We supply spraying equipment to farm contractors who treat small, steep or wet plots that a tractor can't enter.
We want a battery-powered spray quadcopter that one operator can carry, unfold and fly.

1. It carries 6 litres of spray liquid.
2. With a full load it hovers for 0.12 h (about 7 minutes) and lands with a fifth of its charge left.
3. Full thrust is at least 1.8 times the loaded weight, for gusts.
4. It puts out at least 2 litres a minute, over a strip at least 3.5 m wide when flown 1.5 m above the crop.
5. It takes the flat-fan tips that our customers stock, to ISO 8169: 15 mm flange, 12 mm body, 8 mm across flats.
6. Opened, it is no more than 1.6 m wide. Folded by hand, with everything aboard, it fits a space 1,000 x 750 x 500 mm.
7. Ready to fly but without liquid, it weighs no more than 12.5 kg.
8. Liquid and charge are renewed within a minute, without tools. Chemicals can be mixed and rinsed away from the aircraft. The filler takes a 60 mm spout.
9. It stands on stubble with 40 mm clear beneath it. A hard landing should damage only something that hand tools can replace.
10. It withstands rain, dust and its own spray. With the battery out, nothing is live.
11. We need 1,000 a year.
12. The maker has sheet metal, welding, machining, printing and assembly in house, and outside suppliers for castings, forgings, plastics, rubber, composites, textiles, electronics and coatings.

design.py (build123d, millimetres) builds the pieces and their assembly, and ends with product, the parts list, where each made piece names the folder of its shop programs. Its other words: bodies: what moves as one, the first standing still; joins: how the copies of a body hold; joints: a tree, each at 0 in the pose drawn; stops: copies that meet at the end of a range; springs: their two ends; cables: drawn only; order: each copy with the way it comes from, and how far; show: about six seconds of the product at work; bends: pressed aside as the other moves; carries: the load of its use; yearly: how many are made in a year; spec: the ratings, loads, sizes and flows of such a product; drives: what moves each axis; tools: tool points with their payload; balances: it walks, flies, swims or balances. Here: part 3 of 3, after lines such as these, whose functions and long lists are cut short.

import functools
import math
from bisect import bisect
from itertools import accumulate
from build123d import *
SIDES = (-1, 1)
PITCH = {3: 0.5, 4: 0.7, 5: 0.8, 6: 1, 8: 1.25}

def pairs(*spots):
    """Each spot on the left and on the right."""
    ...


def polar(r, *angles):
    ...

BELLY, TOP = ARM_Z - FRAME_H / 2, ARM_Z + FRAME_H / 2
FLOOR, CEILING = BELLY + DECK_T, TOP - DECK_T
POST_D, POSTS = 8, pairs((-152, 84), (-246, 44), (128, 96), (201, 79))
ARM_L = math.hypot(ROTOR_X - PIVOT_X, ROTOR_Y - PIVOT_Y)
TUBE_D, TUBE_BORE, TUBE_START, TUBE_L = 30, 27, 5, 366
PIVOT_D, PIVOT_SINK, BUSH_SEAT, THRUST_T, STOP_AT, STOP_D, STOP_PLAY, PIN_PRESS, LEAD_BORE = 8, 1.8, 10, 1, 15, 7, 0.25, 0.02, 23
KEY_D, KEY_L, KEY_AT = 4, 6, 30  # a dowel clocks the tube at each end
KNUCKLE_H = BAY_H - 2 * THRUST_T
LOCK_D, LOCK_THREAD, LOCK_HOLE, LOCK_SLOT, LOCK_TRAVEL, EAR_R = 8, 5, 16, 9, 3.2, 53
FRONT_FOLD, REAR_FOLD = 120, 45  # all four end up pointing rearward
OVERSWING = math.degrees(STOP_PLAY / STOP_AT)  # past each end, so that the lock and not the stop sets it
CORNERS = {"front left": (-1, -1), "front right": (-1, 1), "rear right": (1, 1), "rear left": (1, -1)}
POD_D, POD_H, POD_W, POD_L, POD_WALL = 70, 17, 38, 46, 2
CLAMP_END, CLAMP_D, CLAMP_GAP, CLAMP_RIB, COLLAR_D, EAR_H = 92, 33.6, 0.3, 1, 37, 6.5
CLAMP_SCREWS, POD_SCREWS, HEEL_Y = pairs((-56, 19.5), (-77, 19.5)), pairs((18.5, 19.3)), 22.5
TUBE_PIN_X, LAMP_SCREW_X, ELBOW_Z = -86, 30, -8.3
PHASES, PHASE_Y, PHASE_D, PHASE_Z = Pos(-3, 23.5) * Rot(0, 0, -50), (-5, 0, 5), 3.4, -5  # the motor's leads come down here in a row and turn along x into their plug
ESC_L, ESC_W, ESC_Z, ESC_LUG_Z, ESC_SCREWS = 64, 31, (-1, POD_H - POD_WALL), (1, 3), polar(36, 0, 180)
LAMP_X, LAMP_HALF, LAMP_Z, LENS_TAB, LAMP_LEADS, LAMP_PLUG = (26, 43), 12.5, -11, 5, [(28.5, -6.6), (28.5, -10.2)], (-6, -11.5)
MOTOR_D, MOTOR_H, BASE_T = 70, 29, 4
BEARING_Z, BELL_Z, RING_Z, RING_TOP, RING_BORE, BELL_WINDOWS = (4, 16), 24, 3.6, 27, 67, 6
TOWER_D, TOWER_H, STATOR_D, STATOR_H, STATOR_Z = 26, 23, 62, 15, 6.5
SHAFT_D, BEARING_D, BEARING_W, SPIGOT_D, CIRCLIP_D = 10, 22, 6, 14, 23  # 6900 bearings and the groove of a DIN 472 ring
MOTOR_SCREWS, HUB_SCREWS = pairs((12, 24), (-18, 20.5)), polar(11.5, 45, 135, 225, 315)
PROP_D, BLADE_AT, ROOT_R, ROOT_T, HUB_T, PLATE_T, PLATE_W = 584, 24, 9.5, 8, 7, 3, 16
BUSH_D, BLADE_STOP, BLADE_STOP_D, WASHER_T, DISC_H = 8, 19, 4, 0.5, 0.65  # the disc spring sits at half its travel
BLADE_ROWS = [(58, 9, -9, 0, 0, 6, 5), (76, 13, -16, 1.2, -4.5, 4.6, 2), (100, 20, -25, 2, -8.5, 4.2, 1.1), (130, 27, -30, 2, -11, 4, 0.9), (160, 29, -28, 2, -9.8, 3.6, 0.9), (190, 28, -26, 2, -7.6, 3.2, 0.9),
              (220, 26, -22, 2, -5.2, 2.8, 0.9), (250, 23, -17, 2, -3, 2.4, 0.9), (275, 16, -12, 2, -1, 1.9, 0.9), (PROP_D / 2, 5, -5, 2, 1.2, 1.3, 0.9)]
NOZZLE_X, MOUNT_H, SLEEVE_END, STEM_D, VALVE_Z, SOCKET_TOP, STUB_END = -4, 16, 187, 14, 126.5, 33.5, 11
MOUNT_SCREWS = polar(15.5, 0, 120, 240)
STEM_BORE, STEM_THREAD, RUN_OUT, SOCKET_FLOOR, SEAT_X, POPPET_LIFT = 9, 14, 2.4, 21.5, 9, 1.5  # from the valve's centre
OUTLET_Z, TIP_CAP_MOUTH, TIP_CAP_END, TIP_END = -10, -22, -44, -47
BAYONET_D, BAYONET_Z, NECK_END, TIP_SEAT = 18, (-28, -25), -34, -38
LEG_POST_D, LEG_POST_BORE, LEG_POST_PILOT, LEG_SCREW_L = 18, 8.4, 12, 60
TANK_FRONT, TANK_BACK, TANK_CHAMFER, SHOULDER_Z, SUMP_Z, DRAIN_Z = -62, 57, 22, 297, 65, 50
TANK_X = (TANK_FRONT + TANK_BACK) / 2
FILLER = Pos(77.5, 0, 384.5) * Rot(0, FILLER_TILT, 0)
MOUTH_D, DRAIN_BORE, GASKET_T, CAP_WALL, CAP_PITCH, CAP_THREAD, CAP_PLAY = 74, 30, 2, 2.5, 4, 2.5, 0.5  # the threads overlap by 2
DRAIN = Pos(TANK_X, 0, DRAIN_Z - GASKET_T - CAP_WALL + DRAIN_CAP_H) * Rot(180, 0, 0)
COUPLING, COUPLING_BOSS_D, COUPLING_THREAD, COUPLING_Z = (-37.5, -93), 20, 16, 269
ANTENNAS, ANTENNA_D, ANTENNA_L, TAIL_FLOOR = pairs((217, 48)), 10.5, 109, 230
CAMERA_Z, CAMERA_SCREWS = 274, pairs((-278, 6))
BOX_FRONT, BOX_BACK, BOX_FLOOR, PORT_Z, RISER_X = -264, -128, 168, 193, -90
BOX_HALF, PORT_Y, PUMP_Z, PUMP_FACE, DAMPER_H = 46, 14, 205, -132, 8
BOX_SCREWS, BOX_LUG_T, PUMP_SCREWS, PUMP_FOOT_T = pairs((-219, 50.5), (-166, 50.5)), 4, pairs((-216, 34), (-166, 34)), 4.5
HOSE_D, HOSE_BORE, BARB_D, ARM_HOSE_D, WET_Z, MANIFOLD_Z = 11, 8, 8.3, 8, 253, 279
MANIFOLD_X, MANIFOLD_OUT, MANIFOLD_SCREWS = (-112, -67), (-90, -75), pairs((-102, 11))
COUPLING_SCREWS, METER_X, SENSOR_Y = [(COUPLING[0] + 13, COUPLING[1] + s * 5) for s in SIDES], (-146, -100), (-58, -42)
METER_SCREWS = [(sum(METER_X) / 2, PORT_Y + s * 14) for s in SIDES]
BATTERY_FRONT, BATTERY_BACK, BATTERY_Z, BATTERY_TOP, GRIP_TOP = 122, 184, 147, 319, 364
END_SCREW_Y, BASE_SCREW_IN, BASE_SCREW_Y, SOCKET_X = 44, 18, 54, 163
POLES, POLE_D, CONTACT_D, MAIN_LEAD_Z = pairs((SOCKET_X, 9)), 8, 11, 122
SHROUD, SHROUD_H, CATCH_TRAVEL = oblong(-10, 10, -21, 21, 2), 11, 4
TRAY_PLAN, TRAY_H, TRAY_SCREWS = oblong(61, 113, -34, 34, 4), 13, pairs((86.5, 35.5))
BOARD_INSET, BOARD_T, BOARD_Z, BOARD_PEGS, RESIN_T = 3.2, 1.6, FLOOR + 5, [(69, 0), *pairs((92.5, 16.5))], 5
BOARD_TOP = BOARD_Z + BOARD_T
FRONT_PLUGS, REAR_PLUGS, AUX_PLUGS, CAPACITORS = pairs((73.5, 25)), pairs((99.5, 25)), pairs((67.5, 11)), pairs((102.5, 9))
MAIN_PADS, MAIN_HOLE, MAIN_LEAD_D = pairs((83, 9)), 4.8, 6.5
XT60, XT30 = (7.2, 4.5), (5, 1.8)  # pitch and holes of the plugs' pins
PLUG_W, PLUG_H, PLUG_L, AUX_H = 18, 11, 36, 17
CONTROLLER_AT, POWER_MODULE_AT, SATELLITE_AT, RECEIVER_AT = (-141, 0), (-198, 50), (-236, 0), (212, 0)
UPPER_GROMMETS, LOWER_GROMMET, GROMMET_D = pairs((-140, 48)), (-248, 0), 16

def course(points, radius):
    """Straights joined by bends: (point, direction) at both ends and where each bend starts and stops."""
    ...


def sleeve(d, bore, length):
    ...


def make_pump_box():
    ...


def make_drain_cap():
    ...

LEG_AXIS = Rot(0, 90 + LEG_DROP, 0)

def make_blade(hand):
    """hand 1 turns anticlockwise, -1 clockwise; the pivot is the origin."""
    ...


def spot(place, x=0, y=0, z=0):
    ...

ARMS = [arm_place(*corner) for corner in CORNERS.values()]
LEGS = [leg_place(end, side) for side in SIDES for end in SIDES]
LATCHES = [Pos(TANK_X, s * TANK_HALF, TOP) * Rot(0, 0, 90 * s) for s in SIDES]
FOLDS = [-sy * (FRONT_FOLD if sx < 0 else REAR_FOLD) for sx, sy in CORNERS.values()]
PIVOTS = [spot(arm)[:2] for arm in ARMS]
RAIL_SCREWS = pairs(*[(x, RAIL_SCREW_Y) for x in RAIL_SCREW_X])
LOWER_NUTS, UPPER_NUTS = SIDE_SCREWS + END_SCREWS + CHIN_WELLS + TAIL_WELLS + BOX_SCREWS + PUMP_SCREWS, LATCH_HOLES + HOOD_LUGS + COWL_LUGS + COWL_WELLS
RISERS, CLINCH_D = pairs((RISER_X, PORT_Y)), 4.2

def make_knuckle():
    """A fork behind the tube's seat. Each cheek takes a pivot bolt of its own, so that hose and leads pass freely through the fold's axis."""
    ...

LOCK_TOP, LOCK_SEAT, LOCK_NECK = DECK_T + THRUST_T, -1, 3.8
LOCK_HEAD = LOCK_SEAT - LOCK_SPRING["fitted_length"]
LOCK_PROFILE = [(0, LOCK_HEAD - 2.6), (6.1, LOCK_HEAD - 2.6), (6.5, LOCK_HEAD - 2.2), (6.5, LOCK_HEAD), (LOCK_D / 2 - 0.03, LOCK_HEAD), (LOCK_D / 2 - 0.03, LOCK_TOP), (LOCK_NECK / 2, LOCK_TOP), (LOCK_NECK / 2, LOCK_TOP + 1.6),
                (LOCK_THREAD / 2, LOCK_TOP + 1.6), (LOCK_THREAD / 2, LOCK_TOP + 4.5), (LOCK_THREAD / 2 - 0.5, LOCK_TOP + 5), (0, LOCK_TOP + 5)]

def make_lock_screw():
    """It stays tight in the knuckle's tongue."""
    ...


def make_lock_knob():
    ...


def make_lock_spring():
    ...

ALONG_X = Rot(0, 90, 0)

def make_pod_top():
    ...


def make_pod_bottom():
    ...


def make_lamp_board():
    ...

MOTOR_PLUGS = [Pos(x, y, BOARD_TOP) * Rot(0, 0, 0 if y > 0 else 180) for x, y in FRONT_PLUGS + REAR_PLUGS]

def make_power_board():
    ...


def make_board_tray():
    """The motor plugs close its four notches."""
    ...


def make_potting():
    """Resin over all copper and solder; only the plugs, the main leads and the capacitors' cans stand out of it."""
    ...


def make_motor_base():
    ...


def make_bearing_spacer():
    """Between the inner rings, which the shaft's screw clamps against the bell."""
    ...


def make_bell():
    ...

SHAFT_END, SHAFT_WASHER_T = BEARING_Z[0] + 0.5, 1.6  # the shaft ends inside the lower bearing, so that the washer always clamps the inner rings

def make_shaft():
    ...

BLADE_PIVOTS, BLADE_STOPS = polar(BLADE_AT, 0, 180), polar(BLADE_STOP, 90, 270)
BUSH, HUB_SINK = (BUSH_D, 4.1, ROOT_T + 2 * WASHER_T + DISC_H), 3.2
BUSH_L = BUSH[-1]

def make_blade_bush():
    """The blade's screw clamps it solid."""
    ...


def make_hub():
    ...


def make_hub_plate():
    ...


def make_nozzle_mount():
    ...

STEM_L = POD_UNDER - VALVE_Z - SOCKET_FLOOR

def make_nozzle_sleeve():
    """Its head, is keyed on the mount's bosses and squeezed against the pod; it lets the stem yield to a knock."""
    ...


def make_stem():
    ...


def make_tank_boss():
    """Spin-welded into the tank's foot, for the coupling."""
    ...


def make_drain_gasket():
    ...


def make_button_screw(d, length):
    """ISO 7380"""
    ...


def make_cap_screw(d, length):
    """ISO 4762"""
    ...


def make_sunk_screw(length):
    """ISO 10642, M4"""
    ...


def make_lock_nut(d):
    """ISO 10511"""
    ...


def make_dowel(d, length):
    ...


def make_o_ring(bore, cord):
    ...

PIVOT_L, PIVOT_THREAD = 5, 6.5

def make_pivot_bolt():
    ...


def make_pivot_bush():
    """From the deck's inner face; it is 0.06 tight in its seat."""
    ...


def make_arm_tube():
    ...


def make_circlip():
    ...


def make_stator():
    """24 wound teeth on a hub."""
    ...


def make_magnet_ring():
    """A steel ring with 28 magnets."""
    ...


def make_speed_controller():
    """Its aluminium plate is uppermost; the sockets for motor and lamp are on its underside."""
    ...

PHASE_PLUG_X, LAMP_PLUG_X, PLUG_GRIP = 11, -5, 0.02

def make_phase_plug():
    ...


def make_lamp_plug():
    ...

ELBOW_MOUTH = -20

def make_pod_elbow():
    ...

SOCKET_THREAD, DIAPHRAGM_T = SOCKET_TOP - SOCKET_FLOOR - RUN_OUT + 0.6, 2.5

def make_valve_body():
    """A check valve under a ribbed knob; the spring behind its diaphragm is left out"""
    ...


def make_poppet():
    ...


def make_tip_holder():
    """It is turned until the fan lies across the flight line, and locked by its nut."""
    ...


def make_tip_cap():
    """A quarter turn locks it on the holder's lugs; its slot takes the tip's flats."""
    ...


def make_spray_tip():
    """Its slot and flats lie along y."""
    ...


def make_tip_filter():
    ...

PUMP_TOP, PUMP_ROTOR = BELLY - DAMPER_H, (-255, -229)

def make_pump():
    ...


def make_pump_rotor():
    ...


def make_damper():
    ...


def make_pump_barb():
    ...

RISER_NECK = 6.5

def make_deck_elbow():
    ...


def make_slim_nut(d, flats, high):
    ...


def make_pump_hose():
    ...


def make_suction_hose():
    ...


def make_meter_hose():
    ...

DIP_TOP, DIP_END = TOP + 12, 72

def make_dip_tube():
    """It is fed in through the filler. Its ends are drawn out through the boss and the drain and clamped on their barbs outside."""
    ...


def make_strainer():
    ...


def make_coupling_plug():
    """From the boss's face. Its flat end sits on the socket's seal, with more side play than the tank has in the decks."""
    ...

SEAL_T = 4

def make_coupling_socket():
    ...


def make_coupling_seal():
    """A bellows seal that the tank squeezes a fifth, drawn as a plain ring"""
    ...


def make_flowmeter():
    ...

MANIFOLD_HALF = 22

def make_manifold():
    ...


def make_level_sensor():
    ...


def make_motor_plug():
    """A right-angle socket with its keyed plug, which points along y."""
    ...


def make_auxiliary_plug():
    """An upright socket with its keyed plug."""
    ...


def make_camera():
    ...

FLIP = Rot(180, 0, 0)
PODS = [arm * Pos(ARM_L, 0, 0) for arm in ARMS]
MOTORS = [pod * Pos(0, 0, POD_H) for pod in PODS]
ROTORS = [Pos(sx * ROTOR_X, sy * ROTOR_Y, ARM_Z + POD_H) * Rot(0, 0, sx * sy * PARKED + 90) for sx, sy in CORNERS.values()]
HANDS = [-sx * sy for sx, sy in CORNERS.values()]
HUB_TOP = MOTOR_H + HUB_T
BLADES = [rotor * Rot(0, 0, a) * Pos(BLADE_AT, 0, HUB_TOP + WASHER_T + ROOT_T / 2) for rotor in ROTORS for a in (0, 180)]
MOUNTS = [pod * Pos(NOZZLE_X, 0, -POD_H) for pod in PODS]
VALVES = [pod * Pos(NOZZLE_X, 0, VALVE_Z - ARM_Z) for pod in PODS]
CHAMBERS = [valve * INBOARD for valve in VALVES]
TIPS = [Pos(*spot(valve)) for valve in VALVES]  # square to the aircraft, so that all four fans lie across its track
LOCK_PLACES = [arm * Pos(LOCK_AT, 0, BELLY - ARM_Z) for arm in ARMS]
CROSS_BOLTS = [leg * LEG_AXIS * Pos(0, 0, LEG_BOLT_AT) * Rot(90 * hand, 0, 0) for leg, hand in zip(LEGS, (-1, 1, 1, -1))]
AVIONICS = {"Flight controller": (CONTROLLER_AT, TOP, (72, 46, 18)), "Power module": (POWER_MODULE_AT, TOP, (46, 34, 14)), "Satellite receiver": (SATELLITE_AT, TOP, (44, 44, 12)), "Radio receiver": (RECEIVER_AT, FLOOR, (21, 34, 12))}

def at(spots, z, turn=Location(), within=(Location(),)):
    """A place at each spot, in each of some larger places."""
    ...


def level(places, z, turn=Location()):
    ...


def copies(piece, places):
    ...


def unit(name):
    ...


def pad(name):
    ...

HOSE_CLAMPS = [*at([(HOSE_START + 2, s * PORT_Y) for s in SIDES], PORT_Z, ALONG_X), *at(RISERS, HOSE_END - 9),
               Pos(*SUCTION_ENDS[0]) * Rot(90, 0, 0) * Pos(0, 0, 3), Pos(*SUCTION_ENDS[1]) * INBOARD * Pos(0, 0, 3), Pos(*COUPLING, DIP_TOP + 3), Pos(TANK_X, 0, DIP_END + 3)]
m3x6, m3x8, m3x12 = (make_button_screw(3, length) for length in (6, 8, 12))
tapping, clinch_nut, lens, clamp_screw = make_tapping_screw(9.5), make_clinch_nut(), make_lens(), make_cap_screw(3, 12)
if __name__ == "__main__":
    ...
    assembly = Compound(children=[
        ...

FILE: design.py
        DRAIN * make_drain_cap(),  # Drain cap-1
        Pos(TANK_X, 0, DRAIN_Z - GASKET_T - 0.5) * make_drain_gasket(),  # Drain gasket-1
        Pos(*COUPLING, TOP) * make_tank_boss(),  # Tank boss-1
        Pos(*COUPLING, TOP - 2) * make_coupling_plug(),  # Coupling plug-1
        Location() * make_dip_tube(),  # Dip tube-1
        Pos(TANK_X, 0, DIP_END) * make_strainer(),  # Strainer-1
        Pos(*COUPLING, FLOOR) * make_coupling_socket(),  # Coupling socket-1
        Pos(*COUPLING, COUPLING_Z - SEAL_T + 0.8) * make_coupling_seal(),  # Coupling seal-1
        *copies(m3x6, at(COUPLING_SCREWS + METER_SCREWS, BELLY, FLIP) + at(MANIFOLD_SCREWS, TOP)),  # Fitting screw
        Location() * make_suction_hose(),  # Suction hose-1
        Location() * make_level_sensor(),  # Level sensor-1
        *copies(make_deck_elbow(), [Pos(x, y, FLOOR) * Rot(0, 0, a) for (x, y), a in zip(RISERS, (-90, 180))]),  # Deck elbow
        *copies(make_slim_nut(10, 13, 3), at(RISERS, BELLY, FLIP)),  # Elbow nut
        *copies(make_pump_hose(), at(pairs((0, PORT_Y)), 0)),  # Pump hose
        *copies(sleeve(HOSE_D + 1.2, HOSE_D, 5), HOSE_CLAMPS),  # Hose clamp
        *copies(make_pump_barb(), at(pairs((PUMP_FACE, PORT_Y)), PORT_Z, ALONG_X)),  # Pump barb
        Location() * make_pump(),  # Pump-1
        Location() * make_pump_rotor(),  # Pump rotor-1
        *copies(make_damper(), at(PUMP_SCREWS, BELLY, FLIP)),  # Pump damper
        *copies(m3x8, at(PUMP_SCREWS, PUMP_TOP - PUMP_FOOT_T, FLIP)),  # Pump screw
        Location() * make_pump_box(),  # Pump box-1
        *copies(m3x8, at(BOX_SCREWS, BELLY - BOX_LUG_T, FLIP)),  # Box screw
        Location() * make_flowmeter(),  # Flowmeter-1
        Location() * make_meter_hose(),  # Meter hose-1
        Location() * make_manifold(),  # Manifold-1
        Location() * make_board_tray(),  # Board tray-1
        Pos(0, 0, BOARD_Z) * make_power_board(),  # Power board-1
        *copies(tapping, at(TRAY_SCREWS, BELLY, FLIP)),  # Board screw
        *copies(make_motor_plug(), MOTOR_PLUGS),  # Motor plug
        *copies(make_auxiliary_plug(), at(AUX_PLUGS, BOARD_TOP)),  # Auxiliary plug
        Location() * make_potting(),  # Potting-1
        *unit("Flight controller"),  # Flight controller
        *pad("Flight controller"),  # Controller pad
        *unit("Power module"),  # Power module
        *pad("Power module"),  # Module pad
        *unit("Satellite receiver"),  # Satellite receiver
        *pad("Satellite receiver"),  # Satellite pad
        *unit("Radio receiver"),  # Radio receiver
        *pad("Radio receiver"),  # Radio pad
        Location() * make_camera(),  # Camera-1
        *copies(m3x6, at(CAMERA_SCREWS, TOP)),  # Camera screw
        *copies(make_knuckle(), ARMS),  # Knuckle
        *copies(make_arm_tube(), ARMS),  # Arm tube
        *copies(make_dowel(KEY_D, KEY_L), at([(KEY_AT, 0), (ARM_L + TUBE_PIN_X, 0)], COLLAR_D / 2 - KEY_L, within=ARMS)),  # Tube pin
        *copies(make_cap_screw(4, 6), at([(-STOP_AT, 0)], -KNUCKLE_H / 2, FLIP, ARMS)),  # Stop pin
        *copies(make_pivot_bush(), at(PIVOTS, FLOOR) + at(PIVOTS, CEILING, FLIP)),  # Pivot bush
        *copies(make_pivot_bolt(), [arm * turn * Pos(0, 0, KNUCKLE_H / 2 - PIVOT_SINK + PIVOT_L) for arm in ARMS for turn in (FLIP, Location())]),  # Pivot bolt
        *copies(make_lock_screw(), LOCK_PLACES),  # Lock screw
        *copies(make_lock_knob(), LOCK_PLACES),  # Lock knob
        *copies(make_lock_spring(), level(LOCK_PLACES, LOCK_HEAD)),  # Lock spring
        *copies(make_pod_top(), PODS),  # Pod top
        *copies(make_pod_bottom(), PODS),  # Pod bottom
        *copies(clamp_screw, at(CLAMP_SCREWS, -EAR_H, FLIP, PODS)),  # Clamp screw
        *copies(make_button_screw(3, 25), at(POD_SCREWS, -POD_H, FLIP, PODS)),  # Pod screw
        *copies(make_speed_controller(), PODS),  # Speed controller
        *copies(m3x8, at(ESC_SCREWS, ESC_LUG_Z[0], FLIP, PODS)),  # Controller screw
        *copies(make_phase_plug(), PODS),  # Phase plug
        *copies(make_lamp_plug(), PODS),  # Lamp plug
        *copies(lens, PODS[:2]),  # Red lens
        *copies(lens, PODS[2:]),  # Green lens
        *copies(make_lamp_board(), level(PODS, LAMP_Z + BOARD_T, FLIP)),  # Lamp board
        *copies(m3x12, at([(LAMP_SCREW_X, 0)], -POD_H, FLIP, PODS)),  # Lamp screw
        *copies(make_lock_nut(3), at([(LAMP_SCREW_X, 0)], LAMP_Z + BOARD_T, within=PODS)),  # Lamp nut
        *copies(make_motor_base(), MOTORS),  # Motor base
        *copies(make_button_screw(4, 6), at(MOTOR_SCREWS, -POD_WALL, FLIP, MOTORS)),  # Motor screw
        *copies(make_stator(), MOTORS),  # Stator
        *copies(sleeve(BEARING_D, 14.2, BEARING_W), [motor * Pos(0, 0, z) for motor in MOTORS for z in BEARING_Z]),  # Bearing outer ring
        *copies(sleeve(13.8, SHAFT_D, BEARING_W), [motor * Pos(0, 0, z) for motor in MOTORS for z in BEARING_Z]),  # Bearing inner ring
        *copies(make_bearing_spacer(), level(MOTORS, BEARING_Z[0] + BEARING_W)),  # Bearing spacer
        *copies(make_circlip(), level(MOTORS, BEARING_Z[0] - 1)),  # Circlip
        *copies(make_shaft(), ROTORS),  # Motor shaft
        *copies(make_bell(), ROTORS),  # Bell
        *copies(make_magnet_ring(), ROTORS),  # Magnet ring
        *copies(sleeve(12, 4.3, SHAFT_WASHER_T), level(ROTORS, BEARING_Z[0] - SHAFT_WASHER_T)),  # Shaft washer
        *copies(make_button_screw(4, 8), level(ROTORS, BEARING_Z[0] - SHAFT_WASHER_T, FLIP)),  # Shaft screw
        *copies(make_hub(), level(ROTORS, MOTOR_H)),  # Hub
        *copies(make_cap_screw(3, 8), at(HUB_SCREWS, HUB_TOP - HUB_SINK, within=ROTORS)),  # Hub screw
        *copies(make_dowel(BLADE_STOP_D, 14), at(BLADE_STOPS, MOTOR_H + 0.5, within=ROTORS)),  # Blade stop
        *copies(make_blade_bush(), at(BLADE_PIVOTS, HUB_TOP, within=ROTORS)),  # Blade bush
        *copies(sleeve(PLATE_W, BUSH_D + 0.2, DISC_H), level(BLADES, ROOT_T / 2 + WASHER_T)),  # Disc spring
        *copies(sleeve(PLATE_W, BUSH_D + 0.2, WASHER_T), level(BLADES, -ROOT_T / 2 - WASHER_T) + level(BLADES, ROOT_T / 2)),  # Blade washer
        *copies(make_blade(-1), [blade for k, blade in enumerate(BLADES) if HANDS[k // 2] < 0]),  # Clockwise blade
        *copies(make_blade(1), [blade for k, blade in enumerate(BLADES) if HANDS[k // 2] > 0]),  # Anticlockwise blade
        *copies(make_hub_plate(), level(ROTORS, HUB_TOP + BUSH_L)),  # Hub plate
        *copies(make_sunk_screw(18), at(BLADE_PIVOTS, HUB_TOP + BUSH_L + PLATE_T, within=ROTORS)),  # Blade screw
        *copies(make_nozzle_mount(), MOUNTS),  # Nozzle mount
        *copies(tapping, at(MOUNT_SCREWS, POD_WALL, within=MOUNTS)),  # Mount screw
        *copies(make_nozzle_sleeve(), MOUNTS),  # Nozzle sleeve

        *copies(make_stem(), MOUNTS),  # Stem
        *copies(make_pod_elbow(), MOUNTS),  # Pod elbow
        *copies(make_o_ring(9, 1.5), level(VALVES, SOCKET_FLOOR - 0.6)),  # Stem seal
        *copies(make_valve_body(), VALVES),  # Valve body
        *copies(make_poppet(), level(CHAMBERS, SEAT_X)),  # Poppet
        *copies(make_tip_holder(), TIPS),  # Tip holder
        *copies(make_tip_filter(), level(TIPS, NECK_END)),  # Tip filter
        *copies(make_spray_tip(), TIPS),  # Spray tip
        *copies(make_tip_cap(), TIPS),  # Tip cap
    ])


# ---- The product

UP, DOWN = [0, 0, 1], [0, 0, -1]
BLACK, ANODISED, PAINTED, BLUE = "#2a2a2c plastic", "black anodised", "#2c2c2e paint", "#2b8bd6 plastic"
ALU, NYLON = "aluminium 6061-T6", "PA6-GF30"


def thread(male, d, pitch, start, end):
    return {"male": male, "d": d, "pitch": pitch, "from": list(start), "to": list(end)}


def axial(male, d, pitch, z0, z1, spots=((0, 0),)):
    return [thread(male, d, pitch, (x, y, z0), (x, y, z1)) for x, y in spots]


def made(folder, material, finish, **more):
    return {"folder": folder, "material": material, "finish": finish, **more}


def bought(name, material, finish, grams, **more):
    return {"bought": name, "material": material, "finish": finish, "grams": grams, **more}


def of(piece, k=0, each=1):
    """The k-th set of a piece's copies."""
    return [f"{piece}-{k * each + j + 1}" for j in range(each)]


def first(*pieces):
    return [f"{piece}-1" for piece in pieces]


def way(place, x=0, y=0, z=0):
    return list(Vector(spot(place, x, y, z)) - Vector(spot(place)))


def put(names, side=None, travel=40, **more):
    return {"put": names, **({"from": side, "travel": travel} if side else {}), **more}


def built(name, steps, side=None, travel=40, **more):
    return [{"group": name, "steps": steps}, put(["@" + name], side, travel, **more)]


PUMP = "diaphragm pump with brushless motor and driver, 44.4 V 150 W, 3.5 l/min at 3.5 bar, with a built-in bypass relief valve set to 4.5 bar, IP67"
MOTOR = "frameless outrunner motor 6215, 180 rpm/V, 44.4 V 2000 W"
SOCKET = "anti-spark battery connector with two shrouded 8 mm pins and sealed lead entries, 60 V 180 A"
PACK = "lithium-polymer battery pack 12S 44.4 V 7 Ah 25C in a hard case, with sunk sockets, sprung catch, protection, thermistor, fuse and switch"
RECEPTACLE = "drop-in coupling cup with FKM bellows seal, elbow, 8 mm barb and M3 brass inserts"
CHECK_VALVE = "nozzle body M14x1 with diaphragm check valve, opens at 0.7 bar"
QUARTER_TURN = "quarter-turn tip holder M10x1 with sealing lock nut and self-aligning cap"
HOSE = dict(material="TPU", finish="#dfe5e6 plastic", flexible=True)
# Every screw that goes into metal and has no lock nut is put in with medium thread locker.
STANDARD = {"ISO7380 M3x6": ["Deck screw", "Cage screw", "Shell screw", "Fitting screw", "Camera screw"], "ISO7380 M3x8": ["Latch screw", "Pump screw", "Box screw", "Controller screw"],
            "ISO7380 M3x12": ["Lamp screw"], "ISO7380 M3x25": ["Pod screw"], "ISO7380 M4x6": ["Motor screw"], "ISO7380 M4x8": ["Shaft screw"],
            "ISO4762 M3x8": ["Hub screw"], "ISO4762 M4x6": ["Stop pin"], "ISO10642 M4x18": ["Blade screw"], "TAPPING 2.9x9.5": ["Socket screw", "Hood screw", "Mount screw", "Board screw"],
            "TAPPING 2.9x13": ["Base screw"], "ISO10511 M3": ["Lamp nut"], "CLINCH M3": ["Clinch nut"], "ISO2338 4x6": ["Tube pin"], "BEARING 6900": ["Bearing outer ring", "Bearing inner ring"]}
PIECES = {
    "Lower deck": made("lower_deck", ALU, ANODISED), "Upper deck": made("upper_deck", ALU, ANODISED), "Rail": made("rail", "aluminium 6063-T6", ANODISED), "Deck post": made("deck_post", ALU, ANODISED),
    "Leg post": made("leg_post", ALU, ANODISED),
    "Left skid": made("left_skid", ALU, ANODISED), "Right skid": made("right_skid", ALU, ANODISED), "Foot": made("foot", "rubber EPDM", "black rubber"), "Leg root": made("leg_root", ALU, ANODISED),
    "Cage": made("cage", "aluminium 5052-H32", ANODISED), "Cage end": made("cage_end", "aluminium 5052-H32", ANODISED), "Socket base": made("socket_base", "PA6-GF30 V0", BLACK),
    "Latch spring": made("latch_spring", "stainless spring steel 301", "stainless steel", flexible=True), "Tank guide": made("tank_guide", "acetal (POM)", BLACK),
    "Hood": made("hood", "ASA", BLUE), "Chin": made("chin", "ASA", BLUE), "Cowl": made("cowl", "ASA", BLUE), "Tail": made("tail", "ASA", BLUE), "Pump box": made("pump_box", NYLON, BLACK),
    "Tank": made("tank", "HDPE", "#ececec plastic"), "Filler cap": made("filler_cap", "PP", BLACK), "Drain cap": made("drain_cap", "PP", "#8c8c8e plastic"),
    "Filler gasket": made("filler_gasket", "foam", "black foam"), "Drain gasket": made("drain_gasket", "foam", "black foam"),
    "Tank boss": made("tank_boss", "HDPE", "#ececec plastic", threads=axial(False, COUPLING_THREAD, 1.5, -2, 9)),
    "Power board": made("power_board", "FR4", "black"), "Board tray": made("board_tray", "PA6-GF30 V0", BLACK), "Lamp board": made("lamp_board", "FR4", "white"),
    "Knuckle": made("knuckle", ALU, ANODISED), "Lock screw": made("lock_screw", "stainless steel 303", "stainless steel", threads=axial(True, LOCK_THREAD, PITCH[LOCK_THREAD], LOCK_PROFILE[-1][1], LOCK_PROFILE[-4][1])),
    "Lock knob": made("lock_knob", ALU, ANODISED), "Lock spring": made("lock_spring", "stainless steel 304", "stainless steel"),
    "Pod top": made("pod_top", "aluminium A380", PAINTED), "Pod bottom": made("pod_bottom", "aluminium A380", PAINTED), "Red lens": made("lens", "PC", "#f0505a plastic"), "Green lens": made("lens", "PC", "#22e022 plastic"),
    "Motor base": made("motor_base", ALU, ANODISED), "Bearing spacer": made("bearing_spacer", ALU, "aluminium"), "Motor shaft": made("motor_shaft", "stainless steel 303", "stainless steel"), "Bell": made("bell", ALU, ANODISED),
    "Blade bush": made("blade_bush", "stainless steel 303", "stainless steel"), "Hub": made("hub", ALU, ANODISED), "Hub plate": made("hub_plate", ALU, ANODISED),
    "Clockwise blade": made("clockwise_blade", NYLON, "#4a4a4c plastic"), "Anticlockwise blade": made("anticlockwise_blade", NYLON, "#4a4a4c plastic"),
    "Nozzle mount": made("nozzle_mount", NYLON, BLACK), "Nozzle sleeve": made("nozzle_sleeve", "rubber EPDM", "black rubber"),
    "Stem": made("stem", ALU, ANODISED, threads=axial(False, 10, 1, 0, -10) + axial(True, STEM_D, 1, RUN_OUT - STEM_L, STEM_THREAD - STEM_L)),
    **{name: {"bought": size, "finish": "stainless steel"} for size, names in STANDARD.items() for name in names},
    **{name: {"bought": size, "finish": "blackened steel"} for name, size in (("Leg bolt", "ISO7380 M4x25"), ("Leg nut", "ISO10511 M4"), ("Clamp screw", "ISO4762 M3x12"))},
    "Blade washer": bought("PTFE-faced steel thrust washer 8.2 x 16 x 0.5", "stainless steel 304", BLACK, 0.5), "Stem seal": {"bought": "ORING 9x1.5", "material": "rubber FKM"},
    "Leg screw": bought(f"flanged button head socket screw ISO 7380-2 M8x{LEG_SCREW_L}, A2-70", "stainless steel 304", "stainless steel", 28, threads=axial(True, 8, PITCH[8], -LEG_SCREW_L, 0)),
    "Lead tie": bought("cable tie 3.6 x 1", "PA6", BLACK, 0.4, flexible=True),
    "Grommet": bought("rubber grommet for a 16 mm hole", "rubber EPDM", "black rubber", 1),
    "Battery": bought(PACK, "PC", "#4c4c4e plastic", 1994), "Battery catch": bought(PACK, "acetal (POM)", "#b4b4b6 plastic", 6),
    "Battery socket": bought(SOCKET, "PA6-GF30 V0", BLACK, 28), "Battery contact": bought(SOCKET, "brass C360", "brass", 16),
    "Antenna": bought("whip antenna 2.4 GHz on an SMA bulkhead", "TPE", BLACK, 11, threads=axial(True, 6.35, 0.706, 9, 0)), "Antenna nut": bought("SMA nut 1/4-36", "brass C360", "brass", 0.5, threads=axial(False, 6.35, 0.706, 0, 2)),
    "Filler screen": bought("filler basket strainer 74 mm, 30 mesh", "PP", "white plastic", 10), "Vent valve": bought("umbrella vent valve 15 mm for a 4 mm hole, opens at 10 mbar", "rubber FKM", "black rubber", 0.3),
    "Coupling plug": bought("self-closing drop-in tank outlet, M16x1.5 with sealing ring, 8 mm swivel barb", "acetal (POM)", "white plastic", 10, threads=axial(True, COUPLING_THREAD, 1.5, 11, 0)),
    "Coupling seal": bought(RECEPTACLE, "rubber FKM", "black rubber", 1.5),
    "Coupling socket": bought(RECEPTACLE, "acetal (POM)", "white plastic", 13, threads=axial(False, 3, 0.5, 0, 6, [(x - COUPLING[0], y - COUPLING[1]) for x, y in COUPLING_SCREWS])),
    "Strainer": bought("suction strainer 24 mm, 50 mesh, 8 mm barb", "PP", "white plastic", 4),
    "Dip tube": {"bought": "heat-formed polyurethane hose 11 x 8, 320 long", "grams": 18, **HOSE}, "Suction hose": {"bought": "polyurethane hose 11 x 8, 96 long", "grams": 5, **HOSE},
    "Pump hose": {"bought": "heat-formed polyurethane hose 11 x 8, 61 long, 7 bar", "grams": 3, **HOSE}, "Meter hose": {"bought": "heat-formed polyurethane hose 8 x 5, 113 long, 10 bar", "grams": 4, **HOSE},
    "Hose clamp": bought("stepless ear clamp 11 mm", "stainless steel 304", "stainless steel", 1), "Level sensor": bought("capacitive liquid sensor 5 V for 11 mm hose, with adhesive base", "ABS", BLACK, 6),
    "Deck elbow": bought("bulkhead elbow M10x1, with an 8 mm barb below and a plain 8 mm stem above", "brass CW617N", "brass", 24, threads=axial(True, 10, 1, -RISER_NECK, 0)), "Elbow nut": bought("bulkhead nut M10x1", "brass C360", "brass", 2, threads=axial(False, 10, 1, 0, 3)),
    "Pump barb": bought("hose barb M10x1 to 8 mm, with sealing ring", "brass C360", "brass", 15, threads=axial(True, 10, 1, -7, 0)),
    "Pump": bought(PUMP, NYLON, BLACK, 320, threads=[thread(False, 10, 1, (PUMP_FACE, s * PORT_Y, PORT_Z), (PUMP_FACE - 9, s * PORT_Y, PORT_Z)) for s in SIDES]),
    "Pump rotor": bought(PUMP, ALU, ANODISED, 70),
    "Pump damper": bought("rubber bobbin mount 10 x 8, M3 male and female", "rubber NR", "black rubber", 2, threads=axial(True, 3, 0.5, -5, 0) + axial(False, 3, 0.5, DAMPER_H, DAMPER_H - 4.5)),
    "Flowmeter": bought("turbine flowmeter 0.2 to 6 l/min, 5 V pulse output, 8 mm push-in ports, M3 brass inserts", "acetal (POM)", "white plastic", 20, threads=axial(False, 3, 0.5, FLOOR, FLOOR + 6, METER_SCREWS)),
    "Manifold": bought("push-in manifold 8 mm, one inlet and four outlets, with M3 brass inserts", "acetal (POM)", BLACK, 28, threads=axial(False, 3, 0.5, CEILING, MANIFOLD_Z + 2.5, MANIFOLD_SCREWS)),
    "Motor plug": bought("sealed right-angle board socket with its keyed plug, two poles at 7.2 mm, 60 A, IP67", "PA6", "yellow plastic", 11),
    "Auxiliary plug": bought("sealed upright board socket with its keyed plug, two poles at 5 mm, 15 A, IP67", "PA6", "yellow plastic", 2),
    "Potting": bought("heat-conducting polyurethane potting resin, UL94 V0", "TPU", BLACK, 32),
    "Flight controller": bought("spraying flight controller 5 V 3 W, with gyroscopes, accelerometers and barometer", ALU, ANODISED, 87), "Power module": bought("power module 12S to 5 V 3 A, with voltage sensing", ALU, ANODISED, 41),
    "Satellite receiver": bought("GNSS receiver with compass, 5 V 0.5 W", "ABS", BLACK, 35), "Radio receiver": bought("2.4 GHz control and telemetry receiver, 5 V 1 W", "ABS", BLACK, 16),
    **{name: bought(f"self-adhesive damping pad {AVIONICS[item][2][0] - 4} x {AVIONICS[item][2][1] - 4} x 2", "foam", "grey foam", 1) for name, item in zip(("Controller pad", "Module pad", "Satellite pad", "Radio pad"), AVIONICS)},
    "Camera": bought("sealed pilot's camera 5 V 1 W, with M3 brass inserts", "ABS", BLACK, 18, threads=axial(False, 3, 0.5, CEILING, CEILING - 6, CAMERA_SCREWS)),
    "Arm tube": bought(f"carbon-fibre tube 30 x 27, {TUBE_L} long, chamfered and drilled for two dowels", "carbon fibre", "#38383a paint", 78),
    "Pivot bush": bought("flanged polymer plain bearing 8 x 10 x 3, flange 15 x 1", "PA6-GF30", BLACK, 0.3),
    "Pivot bolt": bought("low-head shoulder screw M6, shoulder 8 x 5", "stainless steel 304", "stainless steel", 5.5, threads=axial(True, 6, 1, -PIVOT_L - PIVOT_THREAD, -PIVOT_L)),
    "Disc spring": bought("disc spring DIN 2093 C 16 x 8.2 x 0.4, free height 0.9, 155 N at 0.5", "stainless spring steel 301", "stainless steel", 0.5),
    "Circlip": bought("internal circlip DIN 472 22 x 1", "stainless spring steel 301", "stainless steel", 1, flexible=True),
    "Blade stop": bought("hardened dowel pin ISO 8734 4m6 x 14", "stainless steel 420", "stainless steel", 1.4),
    "Speed controller": bought("potted sensorless motor driver (ESC) 12S 60 A, 80 A peak, with bus capacitors and 5 V lamp output", ALU, ANODISED, 68),
    "Phase plug": bought("keyed three-pole motor plug, 60 A", "PA6", "yellow plastic", 3), "Lamp plug": bought("keyed two-pole plug, 2 mm pitch", "PA6", "white plastic", 0.2),
    "Stator": bought(MOTOR, "electrical steel M270-35A", "copper", 175), "Magnet ring": bought(MOTOR, "steel DC01", PAINTED, 88),
    "Shaft washer": bought("thick washer DIN 7349 M4", "stainless steel 304", "stainless steel", 1.2),
    "Pod elbow": bought("push-in elbow M10x1 to 8 mm, with sealing ring", "acetal (POM)", BLACK, 9, threads=axial(True, 10, 1, -7, 0)),
    "Valve body": bought(CHECK_VALVE, "PP-GF30", BLACK, 30, threads=axial(False, STEM_D, 1, SOCKET_TOP, SOCKET_TOP - SOCKET_THREAD) + axial(False, 10, 1, OUTLET_Z, OUTLET_Z + 7.5)),
    "Poppet": bought(CHECK_VALVE, "rubber FKM", "black rubber", 1),
    "Tip holder": bought(QUARTER_TURN, "PA6-GF30", "#5a4a42 plastic", 6, threads=axial(True, 10, 1, OUTLET_Z + 6, OUTLET_Z)), "Tip cap": bought(QUARTER_TURN, "acetal (POM)", BLUE, 7),
    "Tip filter": bought("tip strainer 50 mesh with gasket flange", "PP", "red plastic", 1.5), "Spray tip": bought("flat-fan spray tip 110-015, 0.57 l/min at 2.76 bar", "acetal (POM)", "#3aa655 plastic", 1.2),
}

TANK_PARTS = [*first("Tank", "Filler screen", "Tank boss", "Coupling plug", "Dip tube", "Strainer"), *of("Hose clamp", 3, 2)]
BODIES = {"frame": first("Lower deck"), "tank": TANK_PARTS, "filler cap": first("Filler cap", "Filler gasket", "Vent valve"), "drain cap": first("Drain cap", "Drain gasket"),
          "battery": first("Battery"), "battery catch": first("Battery catch"), "pump rotor": first("Pump rotor")}
JOINTS = [
    {"name": "tank", "type": "slide", "on": "frame", "moves": "tank", "at": [TANK_X, 0, TOP], "axis": UP, "range": [0, 260], "comes_out": True, "holds_by": first("Latch spring", "Tank")},
    *[{"name": cap, "type": "screw", "on": "tank", "moves": cap, "at": spot(neck), "axis": way(neck, z=1), "pitch": CAP_PITCH, "range": [0, 1260], "comes_out": True} for cap, neck in (("filler cap", FILLER), ("drain cap", DRAIN))],
    {"name": "battery", "type": "slide", "on": "frame", "moves": "battery", "at": [SOCKET_X, 0, BATTERY_Z], "axis": UP, "range": [0, 210], "comes_out": True, "holds_by": first("Battery catch", "Upper deck"),
     "after": {"battery catch": CATCH_TRAVEL}},
    {"name": "battery catch", "type": "slide", "on": "battery", "moves": "battery catch", "at": [BATTERY_BACK, 0, BATTERY_TOP], "axis": [-1, 0, 0], "range": [0, CATCH_TRAVEL], "holds_by": first("Battery", "Battery catch")},
    {"name": "pump", "type": "hinge", "on": "frame", "moves": "pump rotor", "at": [PUMP_ROTOR[1], 0, PUMP_Z], "axis": [1, 0, 0]}]
DRIVES = [{"joint": "pump", "by": first("Pump", "Pump rotor"), "rated": 0.25, "peak": 0.45, "speed": 18000}]
JOINS = [
    *[[nut, "Lower deck-1", "press"] for nut in of("Clinch nut", 0, len(LOWER_NUTS)) + of("Pivot bush", 0, 4)],
    *[[nut, "Upper deck-1", "press"] for nut in of("Clinch nut", 0, len(LOWER_NUTS + UPPER_NUTS))[len(LOWER_NUTS):] + of("Pivot bush", 1, 4)],
    *[[foot, skid, "press"] for k, skid in enumerate(first("Left skid", "Right skid")) for foot in of("Foot", k, 2)],  # stretched on
    *[[contact, "Battery socket-1", "press"] for contact in of("Battery contact", 0, 2)], [*first("Lead tie", "Cage end"), "tie"],
    *[[plug, "Power board-1", "solder"] for plug in of("Motor plug", 0, 4) + of("Auxiliary plug", 0, 2)], *[["Potting-1", other, "glue"] for other in first("Power board", "Board tray")],
    *[[f"{name}-1", other, "glue"] for name, item, deck in zip(("Controller pad", "Module pad", "Satellite pad", "Radio pad"), AVIONICS, ["Upper deck"] * 3 + ["Lower deck"]) for other in first(item, deck)],
    [*first("Tank boss", "Tank"), "weld"], [*first("Level sensor", "Lower deck"), "glue"],
    [*first("Dip tube", "Coupling plug"), "press"], [*first("Dip tube", "Strainer"), "press"],
    [*first("Suction hose", "Deck elbow"), "press"], [*first("Suction hose", "Coupling socket"), "press"], ["Flowmeter-1", "Deck elbow-2", "press"],
    [*first("Meter hose", "Flowmeter"), "press"], [*first("Meter hose", "Manifold"), "press"],
    *[[f"Pump hose-{n}", f"{end}-{n}", "press"] for n in (1, 2) for end in ("Pump barb", "Deck elbow")],
    *[[clamp, hose, "crimp"] for clamp, hose in zip(of("Hose clamp", 0, 8), of("Pump hose", 0, 2) * 2 + first("Suction hose") * 2 + first("Dip tube") * 2)]]
STOPS, SPRINGS, ARM_STEPS, LAST_STEPS = [], [], [], []
BLADE_FOLD = 90 + math.degrees(math.atan2(BLADE_AT, BLADE_STOP) - math.asin((BLADE_ROWS[0][1] + BLADE_STOP_D / 2) / math.hypot(BLADE_AT, BLADE_STOP)))

for k, (corner, (sx, sy)) in enumerate(CORNERS.items()):
    def one(*pieces):
        return [f"{piece}-{k + 1}" for piece in pieces]

    arm, rotor, lock, valve, fold = (f"{corner} {word}" for word in ("arm", "rotor", "lock", "valve", "fold"))
    outward, inward = way(ARMS[k], 1), way(ARMS[k], -1)
    blades = of("Anticlockwise blade" if HANDS[k] > 0 else "Clockwise blade", k // 2, 2)
    lamp_lens, outer, inner = of("Red lens" if sx < 0 else "Green lens", k % 2), of("Bearing outer ring", k, 2), of("Bearing inner ring", k, 2)
    discs, under, over, dowels, pivots = of("Disc spring", k, 2), of("Blade washer", k, 2), of("Blade washer", k + 4, 2), of("Tube pin", k, 2), of("Pivot bolt", k, 2)
    BODIES[arm] = [*one("Knuckle", "Arm tube", "Stop pin", "Lock screw", "Lock spring", "Pod top", "Pod bottom", "Speed controller", "Phase plug", "Lamp plug", "Lamp board", "Lamp screw", "Lamp nut", "Motor base", "Stator", "Circlip",
                        "Nozzle mount", "Nozzle sleeve", "Stem", "Pod elbow", "Stem seal", "Valve body", "Tip holder", "Tip filter", "Spray tip", "Tip cap"),
                   *dowels, *pivots, *lamp_lens, *outer, *of("Clamp screw", k, 4), *of("Pod screw", k, 2), *of("Controller screw", k, 2), *of("Motor screw", k, 4), *of("Mount screw", k, 3)]
    BODIES[rotor] = [*one("Motor shaft", "Bell", "Magnet ring", "Bearing spacer", "Shaft washer", "Shaft screw", "Hub", "Hub plate"), *inner, *under, *over, *discs,
                     *of("Hub screw", k, 4), *of("Blade stop", k, 2), *of("Blade bush", k, 2), *of("Blade screw", k, 2)]
    BODIES[lock], BODIES[valve] = one("Lock knob"), one("Poppet")
    swing, behind = abs(FOLDS[k]), corner.replace("front", "rear")
    JOINTS += [
        {"name": fold, "type": "hinge", "on": "frame", "moves": arm, "at": spot(ARMS[k]), "axis": [0, 0, -sy], "range": [-OVERSWING, swing + OVERSWING], "holds_by": [*one("Lock knob"), "Lower deck-1"],
         "after": {lock: LOCK_TRAVEL, **({f"{behind} lock": LOCK_TRAVEL, f"{behind} fold": REAR_FOLD} if sx < 0 else {})}},
        {"name": lock, "type": "slide", "on": arm, "moves": lock, "at": spot(LOCK_PLACES[k]), "axis": DOWN, "range": [0, LOCK_TRAVEL]},
        {"name": rotor, "type": "hinge", "on": arm, "moves": rotor, "at": spot(ROTORS[k]), "axis": [0, 0, HANDS[k]]},
        {"name": valve, "type": "slide", "on": arm, "moves": valve, "at": spot(CHAMBERS[k], z=SEAT_X), "axis": inward, "range": [0, POPPET_LIFT], "holds_by": "load"}]
    DRIVES.append({"joint": rotor, "by": one("Stator", "Magnet ring"), "rated": 1.6, "peak": 3, "speed": 5100 * 6})
    STOPS += [{"joint": fold, "at": end, "between": [*one("Stop pin"), "Lower deck-1"]} for end in (-OVERSWING, swing + OVERSWING)]
    STOPS += [{"joint": lock, "at": 0, "between": [*one("Lock knob"), "Lower deck-1"]}, {"joint": lock, "at": LOCK_TRAVEL, "between": one("Lock knob", "Lock screw")}]
    STOPS += [{"joint": valve, "at": end, "between": one("Poppet", "Valve body")} for end in (0, POPPET_LIFT)]
    SPRINGS.append({"copy": one("Lock spring")[0], "from": [arm, spot(LOCK_PLACES[k], z=LOCK_HEAD)], "to": [lock, spot(LOCK_PLACES[k], z=LOCK_SEAT)]})
    for j, blade in enumerate(blades):
        name = f"{corner} blade {j + 1}"
        BODIES[name] = [blade]
        JOINTS.append({"name": name, "type": "hinge", "on": rotor, "moves": name, "at": spot(BLADES[2 * k + j]), "axis": UP, "range": [-BLADE_FOLD, BLADE_FOLD], "holds_by": [over[j], blade]})
        STOPS += [{"joint": name, "at": s * BLADE_FOLD, "between": [blade, of("Blade stop", k, 2)[(j + (s < 0)) % 2]]} for s in SIDES]
    JOINS += [[*one("Arm tube", "Knuckle"), "glue"], *[[pin, seat, "press"] for pin, seat in zip(dowels, one("Knuckle", "Pod top"))], *[[plug, *one("Speed controller"), "press"] for plug in one("Phase plug", "Lamp plug")],
              [*one("Stator", "Motor base"), "glue"], [*one("Magnet ring", "Bell"), "press"], [*one("Motor shaft", "Bell"), "press"], [*one("Stem", "Nozzle sleeve"), "glue"],
              *[[ring, *one("Motor base"), "glue"] for ring in outer], *[[ring, *one("Motor shaft"), "press"] for ring in inner], *[[pin, *one("Hub"), "press"] for pin in of("Blade stop", k, 2)]]
    bell = [put(one("Bell")), put(one("Motor shaft"), UP), put(one("Magnet ring"), DOWN)]
    motor = [put(one("Motor base")), put([outer[1], inner[1]], DOWN), put(one("Stator"), UP), *built(f"{corner} bell", bell, UP, 40), put(one("Bearing spacer"), DOWN), put([outer[0], inner[0]], DOWN),
             put(one("Circlip"), DOWN), put(one("Shaft washer"), DOWN), put(one("Shaft screw"), DOWN)]
    top = [put(one("Pod top")), put(dowels[1:], UP), *built(f"{corner} motor", motor, UP, 20), put(of("Motor screw", k, 4), DOWN), put(one("Speed controller"), DOWN), put(of("Controller screw", k, 2), DOWN),
           put(one("Phase plug"), path=[way(PODS[k] * PHASES, -7.2), way(PODS[k] * PHASES, -7.2, 0, -30)]), put(one("Lamp plug"), path=[way(PODS[k], -5), way(PODS[k], -5, 0, -30)])]
    stem = [put(one("Nozzle mount")), put(one("Nozzle sleeve"), UP, 80), put(one("Stem"), DOWN, 80)]
    bottom = [put(one("Pod bottom")), put(lamp_lens, outward), put(one("Lamp board"), UP), put(one("Lamp screw"), DOWN), put(one("Lamp nut"), UP), *built(f"{corner} stem", stem, DOWN, 20), put(of("Mount screw", k, 3), UP), put(one("Pod elbow"), UP)]
    whole = [put(one("Knuckle")), put(one("Arm tube"), outward, 80), put(dowels[:1], UP), *built(f"{corner} pod top", top, UP, 40), *built(f"{corner} pod bottom", bottom, DOWN, 40),
             put(of("Clamp screw", k, 4) + of("Pod screw", k, 2), DOWN)]
    ARM_STEPS += [*built(arm, whole, outward, 90), put(pivots[1:], UP), put(pivots[:1] + one("Stop pin", "Lock knob"), DOWN, 20), put(one("Lock spring"), DOWN, 20), put(one("Lock screw"), DOWN, 30)]
    tip = [put(one("Tip cap")), put(one("Spray tip"), UP), put(one("Tip filter"), UP)]
    nozzle = [put(one("Valve body", "Poppet")), put(one("Stem seal"), UP), put(one("Tip holder"), DOWN), *built(f"{corner} tip", tip, DOWN, 30, turn={"at": spot(TIPS[k]), "axis": UP, "angle": 90})]
    LAST_STEPS += [*built(f"{corner} nozzle", nozzle, DOWN, 30), put(one("Hub"), UP), put(of("Hub screw", k, 4) + of("Blade stop", k, 2) + of("Blade bush", k, 2), UP), put(under, UP), put(blades, UP),
                   put(over, UP), put(discs, UP), put(one("Hub plate"), UP), put(of("Blade screw", k, 2), UP)]


def skid_steps(k, skid):
    roots = [step for n in (2 * k, 2 * k + 1) for step in (put(of("Leg root", n), way(LEGS[n] * LEG_AXIS, z=-1), 60), put(of("Leg bolt", n), way(CROSS_BOLTS[n], z=1)), put(of("Leg nut", n), way(CROSS_BOLTS[n], z=-1)))]
    return built(skid.lower(), [put(first(skid)), put(of("Foot", k, 2), along=f"{skid}-1"), *roots], DOWN, 40)


DECK_SCREWS, SHELL_SCREWS, FITTING_SCREWS = len(RAIL_SCREWS + POSTS), of("Shell screw", 0, 11), of("Fitting screw", 0, 6)
ORDER = [
    put(first("Lower deck")), put(of("Clinch nut", 0, len(LOWER_NUTS)) + of("Pivot bush", 0, 4), UP), put(first("Grommet"), in_place="opened"),
    put(of("Rail", 0, 2) + of("Deck post", 0, len(POSTS)) + first("Coupling socket", "Level sensor") + of("Deck elbow", 0, 2), UP, 60), put(first("Coupling seal"), UP),
    put(of("Deck screw", 0, DECK_SCREWS) + FITTING_SCREWS[:2] + of("Elbow nut", 0, 2), DOWN),
    put(of("Pump damper", 0, 4), DOWN), put(first("Pump", "Pump rotor"), DOWN), put(of("Pump screw", 0, 4), DOWN, 70),
    put(of("Pump barb", 0, 2), [1, 0, 0], 20), put(of("Pump hose", 0, 2) + first("Suction hose"), in_place="threaded"), put(of("Hose clamp", 0, 6), in_place="opened"), put(first("Flowmeter"), [-1, 0, 0], 20),
    put(FITTING_SCREWS[2:4], DOWN, 20), put(first("Pump box"), DOWN, 90), put(of("Box screw", 0, 4), DOWN, 80),
    *built("cage", [put(first("Cage")), put(of("Cage end", 0, 2), UP, 150),
                    *built("socket", [put(first("Socket base")), put(first("Battery socket"), DOWN, 50), put(of("Battery contact", 0, 2), UP, 50), put(of("Socket screw", 0, 2), DOWN)], UP, 150), put(of("Base screw", 0, 4), DOWN)], DOWN, 40),
    put(of("Cage screw", 0, 8), DOWN), put(first("Lead tie"), in_place="tied"), put(of("Leg post", 0, 4), UP, 60),
    *built("tray", [put(first("Board tray")), *built("power board", [put(first("Power board")), put(of("Motor plug", 0, 4) + of("Auxiliary plug", 0, 2), UP)], UP), put(first("Potting"), in_place="poured")], UP, 60),
    put(of("Board screw", 0, 2), DOWN), put(first("Radio pad"), UP, 60), put(first("Radio receiver"), UP, 60),
    *built("upper deck", [put(first("Upper deck")), put(of("Clinch nut", 0, len(LOWER_NUTS + UPPER_NUTS))[len(LOWER_NUTS):] + of("Pivot bush", 1, 4) + first("Manifold", "Camera"), DOWN),
                          put(FITTING_SCREWS[4:] + of("Camera screw", 0, 2), UP), put(["Grommet-2", "Grommet-3"], in_place="opened")], UP, 60),
    put(of("Deck screw", 1, DECK_SCREWS), UP), put(first("Meter hose"), in_place="threaded"),
    *skid_steps(0, "Left skid"), *skid_steps(1, "Right skid"), put(of("Leg screw", 0, 4), UP, 70), *ARM_STEPS,
    *[put([latch], path=[way(place, -3), [*way(place, -3)[:2], 50]]) for latch, place in zip(of("Latch spring", 0, 2), LATCHES)], put(of("Tank guide", 0, 2), UP), put(of("Latch screw", 0, 4), UP),
    put(first("Controller pad", "Module pad", "Satellite pad"), UP), put(first("Flight controller", "Power module", "Satellite receiver"), UP),
    put(first("Hood", "Cowl"), UP, 100), put(SHELL_SCREWS[:6], UP), put(of("Hood screw", 0, 2), DOWN), put(first("Chin"), DOWN, 120),
    *built("tail", [put(first("Tail")), put(of("Antenna", 0, 2), DOWN), put(of("Antenna nut", 0, 2), UP)], path=[[0, 0, -6], [110, 0, -6]]), put(SHELL_SCREWS[6:], DOWN),
    *built("tank", [put(first("Tank")), put(first("Tank boss"), DOWN, 20), put(first("Dip tube"), in_place="threaded"), put(first("Coupling plug", "Strainer"), DOWN), put(of("Hose clamp", 3, 2), in_place="opened"),
                    *built("drain cap", [put(first("Drain cap")), put(first("Drain gasket"), UP)], DOWN, 16, lead=CAP_PITCH, at=spot(DRAIN)), put(first("Filler screen"), way(FILLER, z=1)),
                    *built("filler cap", [put(first("Filler cap")), put(first("Filler gasket"), way(FILLER, z=-1)), put(first("Vent valve"), in_place="opened")], way(FILLER, z=1), 16, lead=CAP_PITCH, at=spot(FILLER))], UP, 300),
    *LAST_STEPS, put(first("Battery", "Battery catch"), UP, 240)]

#   44.4 V (50.4 V full) from the battery, whose own switch and fuse guard it; 47 A in hover, 155 A at full thrust. Two 8 AWG leads go side by side from its socket and are soldered into the power board.
#   From the board, 40 A each: a sealed plug and a pair of 12 AWG leads to each 60 A speed controller, which drives its motor through a three-pole plug and gives its lamp board 5 V, 60 mA.
#   From the board, fused: a sealed plug to the pump's own driver (3.4 A), and one to the power module (0.3 A).
#   Each lead runs against its return, so the compass sees 1 microtesla in hover and 2 at full thrust.
#   5 V, 3 A from the power module to the flight controller, which feeds and reads the satellite and radio receivers, camera, flowmeter and level sensor, each by one multi-core lead.
#   A signal lead goes from the flight controller to each speed controller and to the pump. All stop on disarming or on loss of that signal; pulling the battery cuts everything.
# The harness is tied into one loom along each rail and sleeved through each knuckle; ties, sleeves and the small plugs of the signal leads, are left off
RED, DARK, GREY, CLEAR = "red rubber", "black rubber", "grey rubber", "#dfe5e6 plastic"
CABLES = []


def cable(d, finish, points, body="frame"):
    """A lead along straights and bends of 3.2 diameters."""
    CABLES.append({"d": d, "finish": finish, "through": [[body, list(p), list(v)] for p, v in course(points, 3.2 * d)]})


def into_arm(k, d, finish, run, high, end):
    """From the frame into the knuckle and along the tube into the pod. It crosses the fold's axis at its own height, so folding only bends it, at most 60 degrees each way, and takes up no length."""
    (sx, s), arm, body = list(CORNERS.values())[k], ARMS[k], f"{list(CORNERS)[k]} arm"
    (x, y), = polar(1, s * (78 if sx < 0 else 55))
    pivot, heading = Vector(spot(arm, z=high)), Vector(x, y)
    cable(d, finish, [*run, pivot - heading * 45, pivot - heading * FOLD_RUN])
    inside = course([spot(arm, FOLD_RUN, 0, high), spot(arm, 60, 0, high), *[spot(PODS[k], *p) for p in end]], 3.2 * d)
    CABLES[-1]["through"] += [[body, list(p), list(v)] for p, v in inside]


FOLD_RUN, LANE_Y, LEAD_Z = 16, 111, BOARD_TOP + PLUG_H / 2
for k, (corner, (sx, s)) in enumerate(CORNERS.items()):
    body, (px, py) = f"{corner} arm", (FRONT_PLUGS if sx < 0 else REAR_PLUGS)[s > 0]
    for finish, pole in ((RED, 1), (DARK, -1)):
        x, y, lift = px + pole * s * XT60[0] / 2, py + s * PLUG_L, pole * s * 2.15
        run = [(x, y, LEAD_Z), (x, y + s * 7, LEAD_Z)]
        if sx < 0:
            run += [(x - 14, s * 82, 257 + 1.5 * lift), (20, s * LANE_Y, 263.5 + lift), (-58, s * LANE_Y, 263.5 + lift), (-84, s * 68, 263.5 + lift), (-122, s * 68, 260.9 + lift)]
        else:
            run += [(x - 9, s * 78, 258 + 1.5 * lift)]
        into_arm(k, 4.2, finish, run, lift - 5.1, [(-250, 8 * pole, lift - 5.1), (-170, 8.3 * pole, 0), (-70, 8.3 * pole, 4.5), (-ESC_L / 2, 8.3 * pole, 4.5)])
    gx, gy = UPPER_GROMMETS[s > 0]
    run = [(gx + 3 * sx, s * 23, TOP + 12), (gx + 3 * sx, gy, TOP + 12), (gx + 3 * sx, gy, 281), *([(gx - 3, s * 64, 279)] if sx < 0 else [(-105, s * 58, 285), (-75, s * 88, 285), (-64, s * 101, 281.5), (-54, s * LANE_Y, 281.5), (0, s * LANE_Y, 281.5), (45, s * 97, 279)])]
    into_arm(k, 2.2, GREY, run, 8.4, [(-170, 0, 8.4), (-70, 5, 9), (-ESC_L / 2, 5, 9)])
    x = MANIFOLD_OUT[sx > 0]
    run = [(x, s * MANIFOLD_HALF, MANIFOLD_Z), *([(x, s * 44, MANIFOLD_Z), (-122, s * 66, 272)] if sx < 0 else [(x, s * 70, MANIFOLD_Z), (-56, s * LANE_Y, 276), (0, s * LANE_Y, 276), (45, s * 97, 269.2)])]
    into_arm(k, ARM_HOSE_D, CLEAR, run, 3.2, [(-170, 0, 3.2), (-60, 0, ELBOW_Z), (NOZZLE_X + ELBOW_MOUTH, 0, ELBOW_Z)])
    for y in PHASE_Y:  # from the windings to the phase plug
        cable(PHASE_D, DARK, [spot(PODS[k] * PHASES, x, y, z) for x, z in ((0, POD_H + STATOR_Z - 2), (0, PHASE_Z), (PHASE_PLUG_X, PHASE_Z))], body)
    for finish, pole, (x, y) in zip((RED, DARK), (1, -1), LAMP_LEADS):  # lamp, in a loop that lets the pod be opened
        (px, py), z = LAMP_PLUG, ESC_Z[0] - 2.25 - 0.65 * pole
        loop = [(px + LAMP_PLUG_X, py, z), (-18, py, z), (-18, -21, z), (-6, -27, z), (8, -25, z), (14, -14, z), (x - 6, y, z), (x, y, z), (x, y, LAMP_Z + BOARD_T)]
        cable(1.2, finish, [spot(PODS[k], *p) for p in loop], body)

for finish, (x, y) in zip((DARK, RED), MAIN_PADS):  # main leads, up the battery's groove and over into the board
    z = BOARD_TOP + RESIN_T + 21
    cable(MAIN_LEAD_D, finish, [(SOCKET_X - CONTACT_D / 2, y, MAIN_LEAD_Z), (BATTERY_FRONT + 3, y, MAIN_LEAD_Z), (BATTERY_FRONT + 3, y, z), (x, y, z), (x, y, BOARD_TOP)])
for finish, pole in ((RED, 1), (DARK, -1)):  # along the right side to the pump and the power module
    for d, (x, y), top, lane, end in ((2, AUX_PLUGS[0], 282, 86, [(-205, 44, 251), (-222, 0, 262), (LOWER_GROMMET[0] + 2 + 1.1 * pole, 0, 262), (LOWER_GROMMET[0] + 2 + 1.1 * pole, 0, PUMP_TOP - 3), (-223, 0, PUMP_TOP - 3)]),
                                      (1.6, AUX_PLUGS[1], 276, 82, [(-160, 36, 251), (-196, 10 + pole, 268), (-196, 10 + pole, TOP + 9), (-196, POWER_MODULE_AT[1] - 17, TOP + 9)])):
        run = [(x, y + 2.5 * pole, top), (x + lane - 86, 54, top), (38, lane, 262), (10, lane, 251), (-54, lane, 251), (-85, lane - 40, 251), *end]
        cable(d, finish, [(x, y + 2.5 * pole, BOARD_TOP + AUX_H), *[(px, py, pz - pole * 0.55 * math.copysign(d, pz - FLOOR)) for px, py, pz in run]])
FACE_X, PORT_HIGH, (GX, GY) = CONTROLLER_AT[0] - 36, TOP + 9, UPPER_GROMMETS[1]
cable(2.5, GREY, [(POWER_MODULE_AT[0] + 23, 42, PORT_HIGH), (-162, 42, PORT_HIGH), (-162, 23, PORT_HIGH)])  # 5 V and voltage sensing
cable(2.5, GREY, [(SATELLITE_AT[0] + 22, 0, PORT_HIGH), (FACE_X, 0, PORT_HIGH)])  # satellite receiver
cable(2.2, GREY, [(FACE_X, -8, PORT_HIGH), (-192, -8, PORT_HIGH), (-192, -8, 280), (-268, -8, 280)])  # camera
cable(2.2, GREY, [(FACE_X, -16, PORT_HIGH), (-200, -16, PORT_HIGH), (-200, -16, 276), (LOWER_GROMMET[0] - 2, -3, 276), (LOWER_GROMMET[0] - 2, -3, PUMP_TOP - 3), (-223, -3, PUMP_TOP - 3)])  # pump signal
cable(2.2, GREY, [(GX, 23, TOP + 16), (GX, GY - 3.5, TOP + 16), (GX, GY - 3.5, 277), (sum(METER_X) / 2, PORT_Y + 3, 277), (sum(METER_X) / 2, PORT_Y + 3, WET_Z + 10)])  # flowmeter
cable(2.2, GREY, [(GX, -23, TOP + 16), (GX, 5 - GY, TOP + 16), (GX, 5 - GY, 282), (GX, -39, WET_Z), (RISER_X - 10, -46, WET_Z)])  # level sensor
cable(2.2, GREY, [(GX, 23, TOP + 19), (GX, GY + 3.5, TOP + 19), (GX, GY + 3.5, 277), (-122, 60, 282), (-105, 66, 286), (-70, 102, 286), (40, 100, 286), (80, 74, 280), (110, 75, 268), (122, 86, 262), (211, 86, 262), (212, 30, 252), (212, 17, 252)])  # radio receiver
for x, y in ANTENNAS:
    cable(1.4, DARK, [(x, y, TAIL_FLOOR + 9), (x, y, 255), (x, math.copysign(17, y), 255)])

SPIN = [f"{corner} rotor" for corner in CORNERS]

product = {
    "name": "A06 six-litre spray quadcopter", "yearly": 1000, "balances": True,
    "pieces": PIECES, "bodies": BODIES, "joins": JOINS, "joints": JOINTS, "stops": STOPS, "springs": SPRINGS, "drives": DRIVES, "cables": CABLES, "order": ORDER,
    "bends": [[latch, "Tank-1"] for latch in of("Latch spring", 0, 2)],
    "tools": [{"on": "Tank-1", "at": [TANK_X, 0, 250], "payload_kg": 6}],
    "carries": [{"on": ["Tank-1"], "newtons": 59}],
    "show": [{"move": {"battery catch": CATCH_TRAVEL}, "seconds": 0.2}, {"move": {"tank": 150, "battery": 120}, "seconds": 0.7}, {"move": {"tank": 0, "battery": 0}, "seconds": 0.7},
             {"move": {"battery catch": 0}, "seconds": 0.2}, {"light": True, "seconds": 0.3},
             {"move": {name: 720 for name in SPIN}, "seconds": 1.2},
             {"move": {**{name: 1080 for name in SPIN}, "pump": 360, **{f"{corner} valve": POPPET_LIFT for corner in CORNERS}}, "seconds": 0.4, "steady": True},
             {"move": {**{name: 3600 for name in SPIN}, "pump": 2880}, "seconds": 2.6, "steady": True}],
    "spec": {"grams": 9800,
             "size": [None, None, 427], "volts": 44.4, "watts": 2070, "run_hours": 0.12,  # hovering with a full tank, with a fifth of the charge in reserve
             "flows": [{"of": "water", "bar": 3.5, "in": [TANK_X, 0, DIP_END + 5], "out": [MANIFOLD_X[0] + 16, 0, MANIFOLD_Z], "bore": 4.5},
                       {"of": "water", "bar": 2.8, "in": spot(PODS[0], NOZZLE_X + ELBOW_MOUTH + 3, 0, ELBOW_Z), "out": spot(VALVES[0], z=TIP_SEAT - 4),
                        "open": {"front left valve": POPPET_LIFT}, "shut": {"front left valve": 0}, "bore": 1.2}]},
}
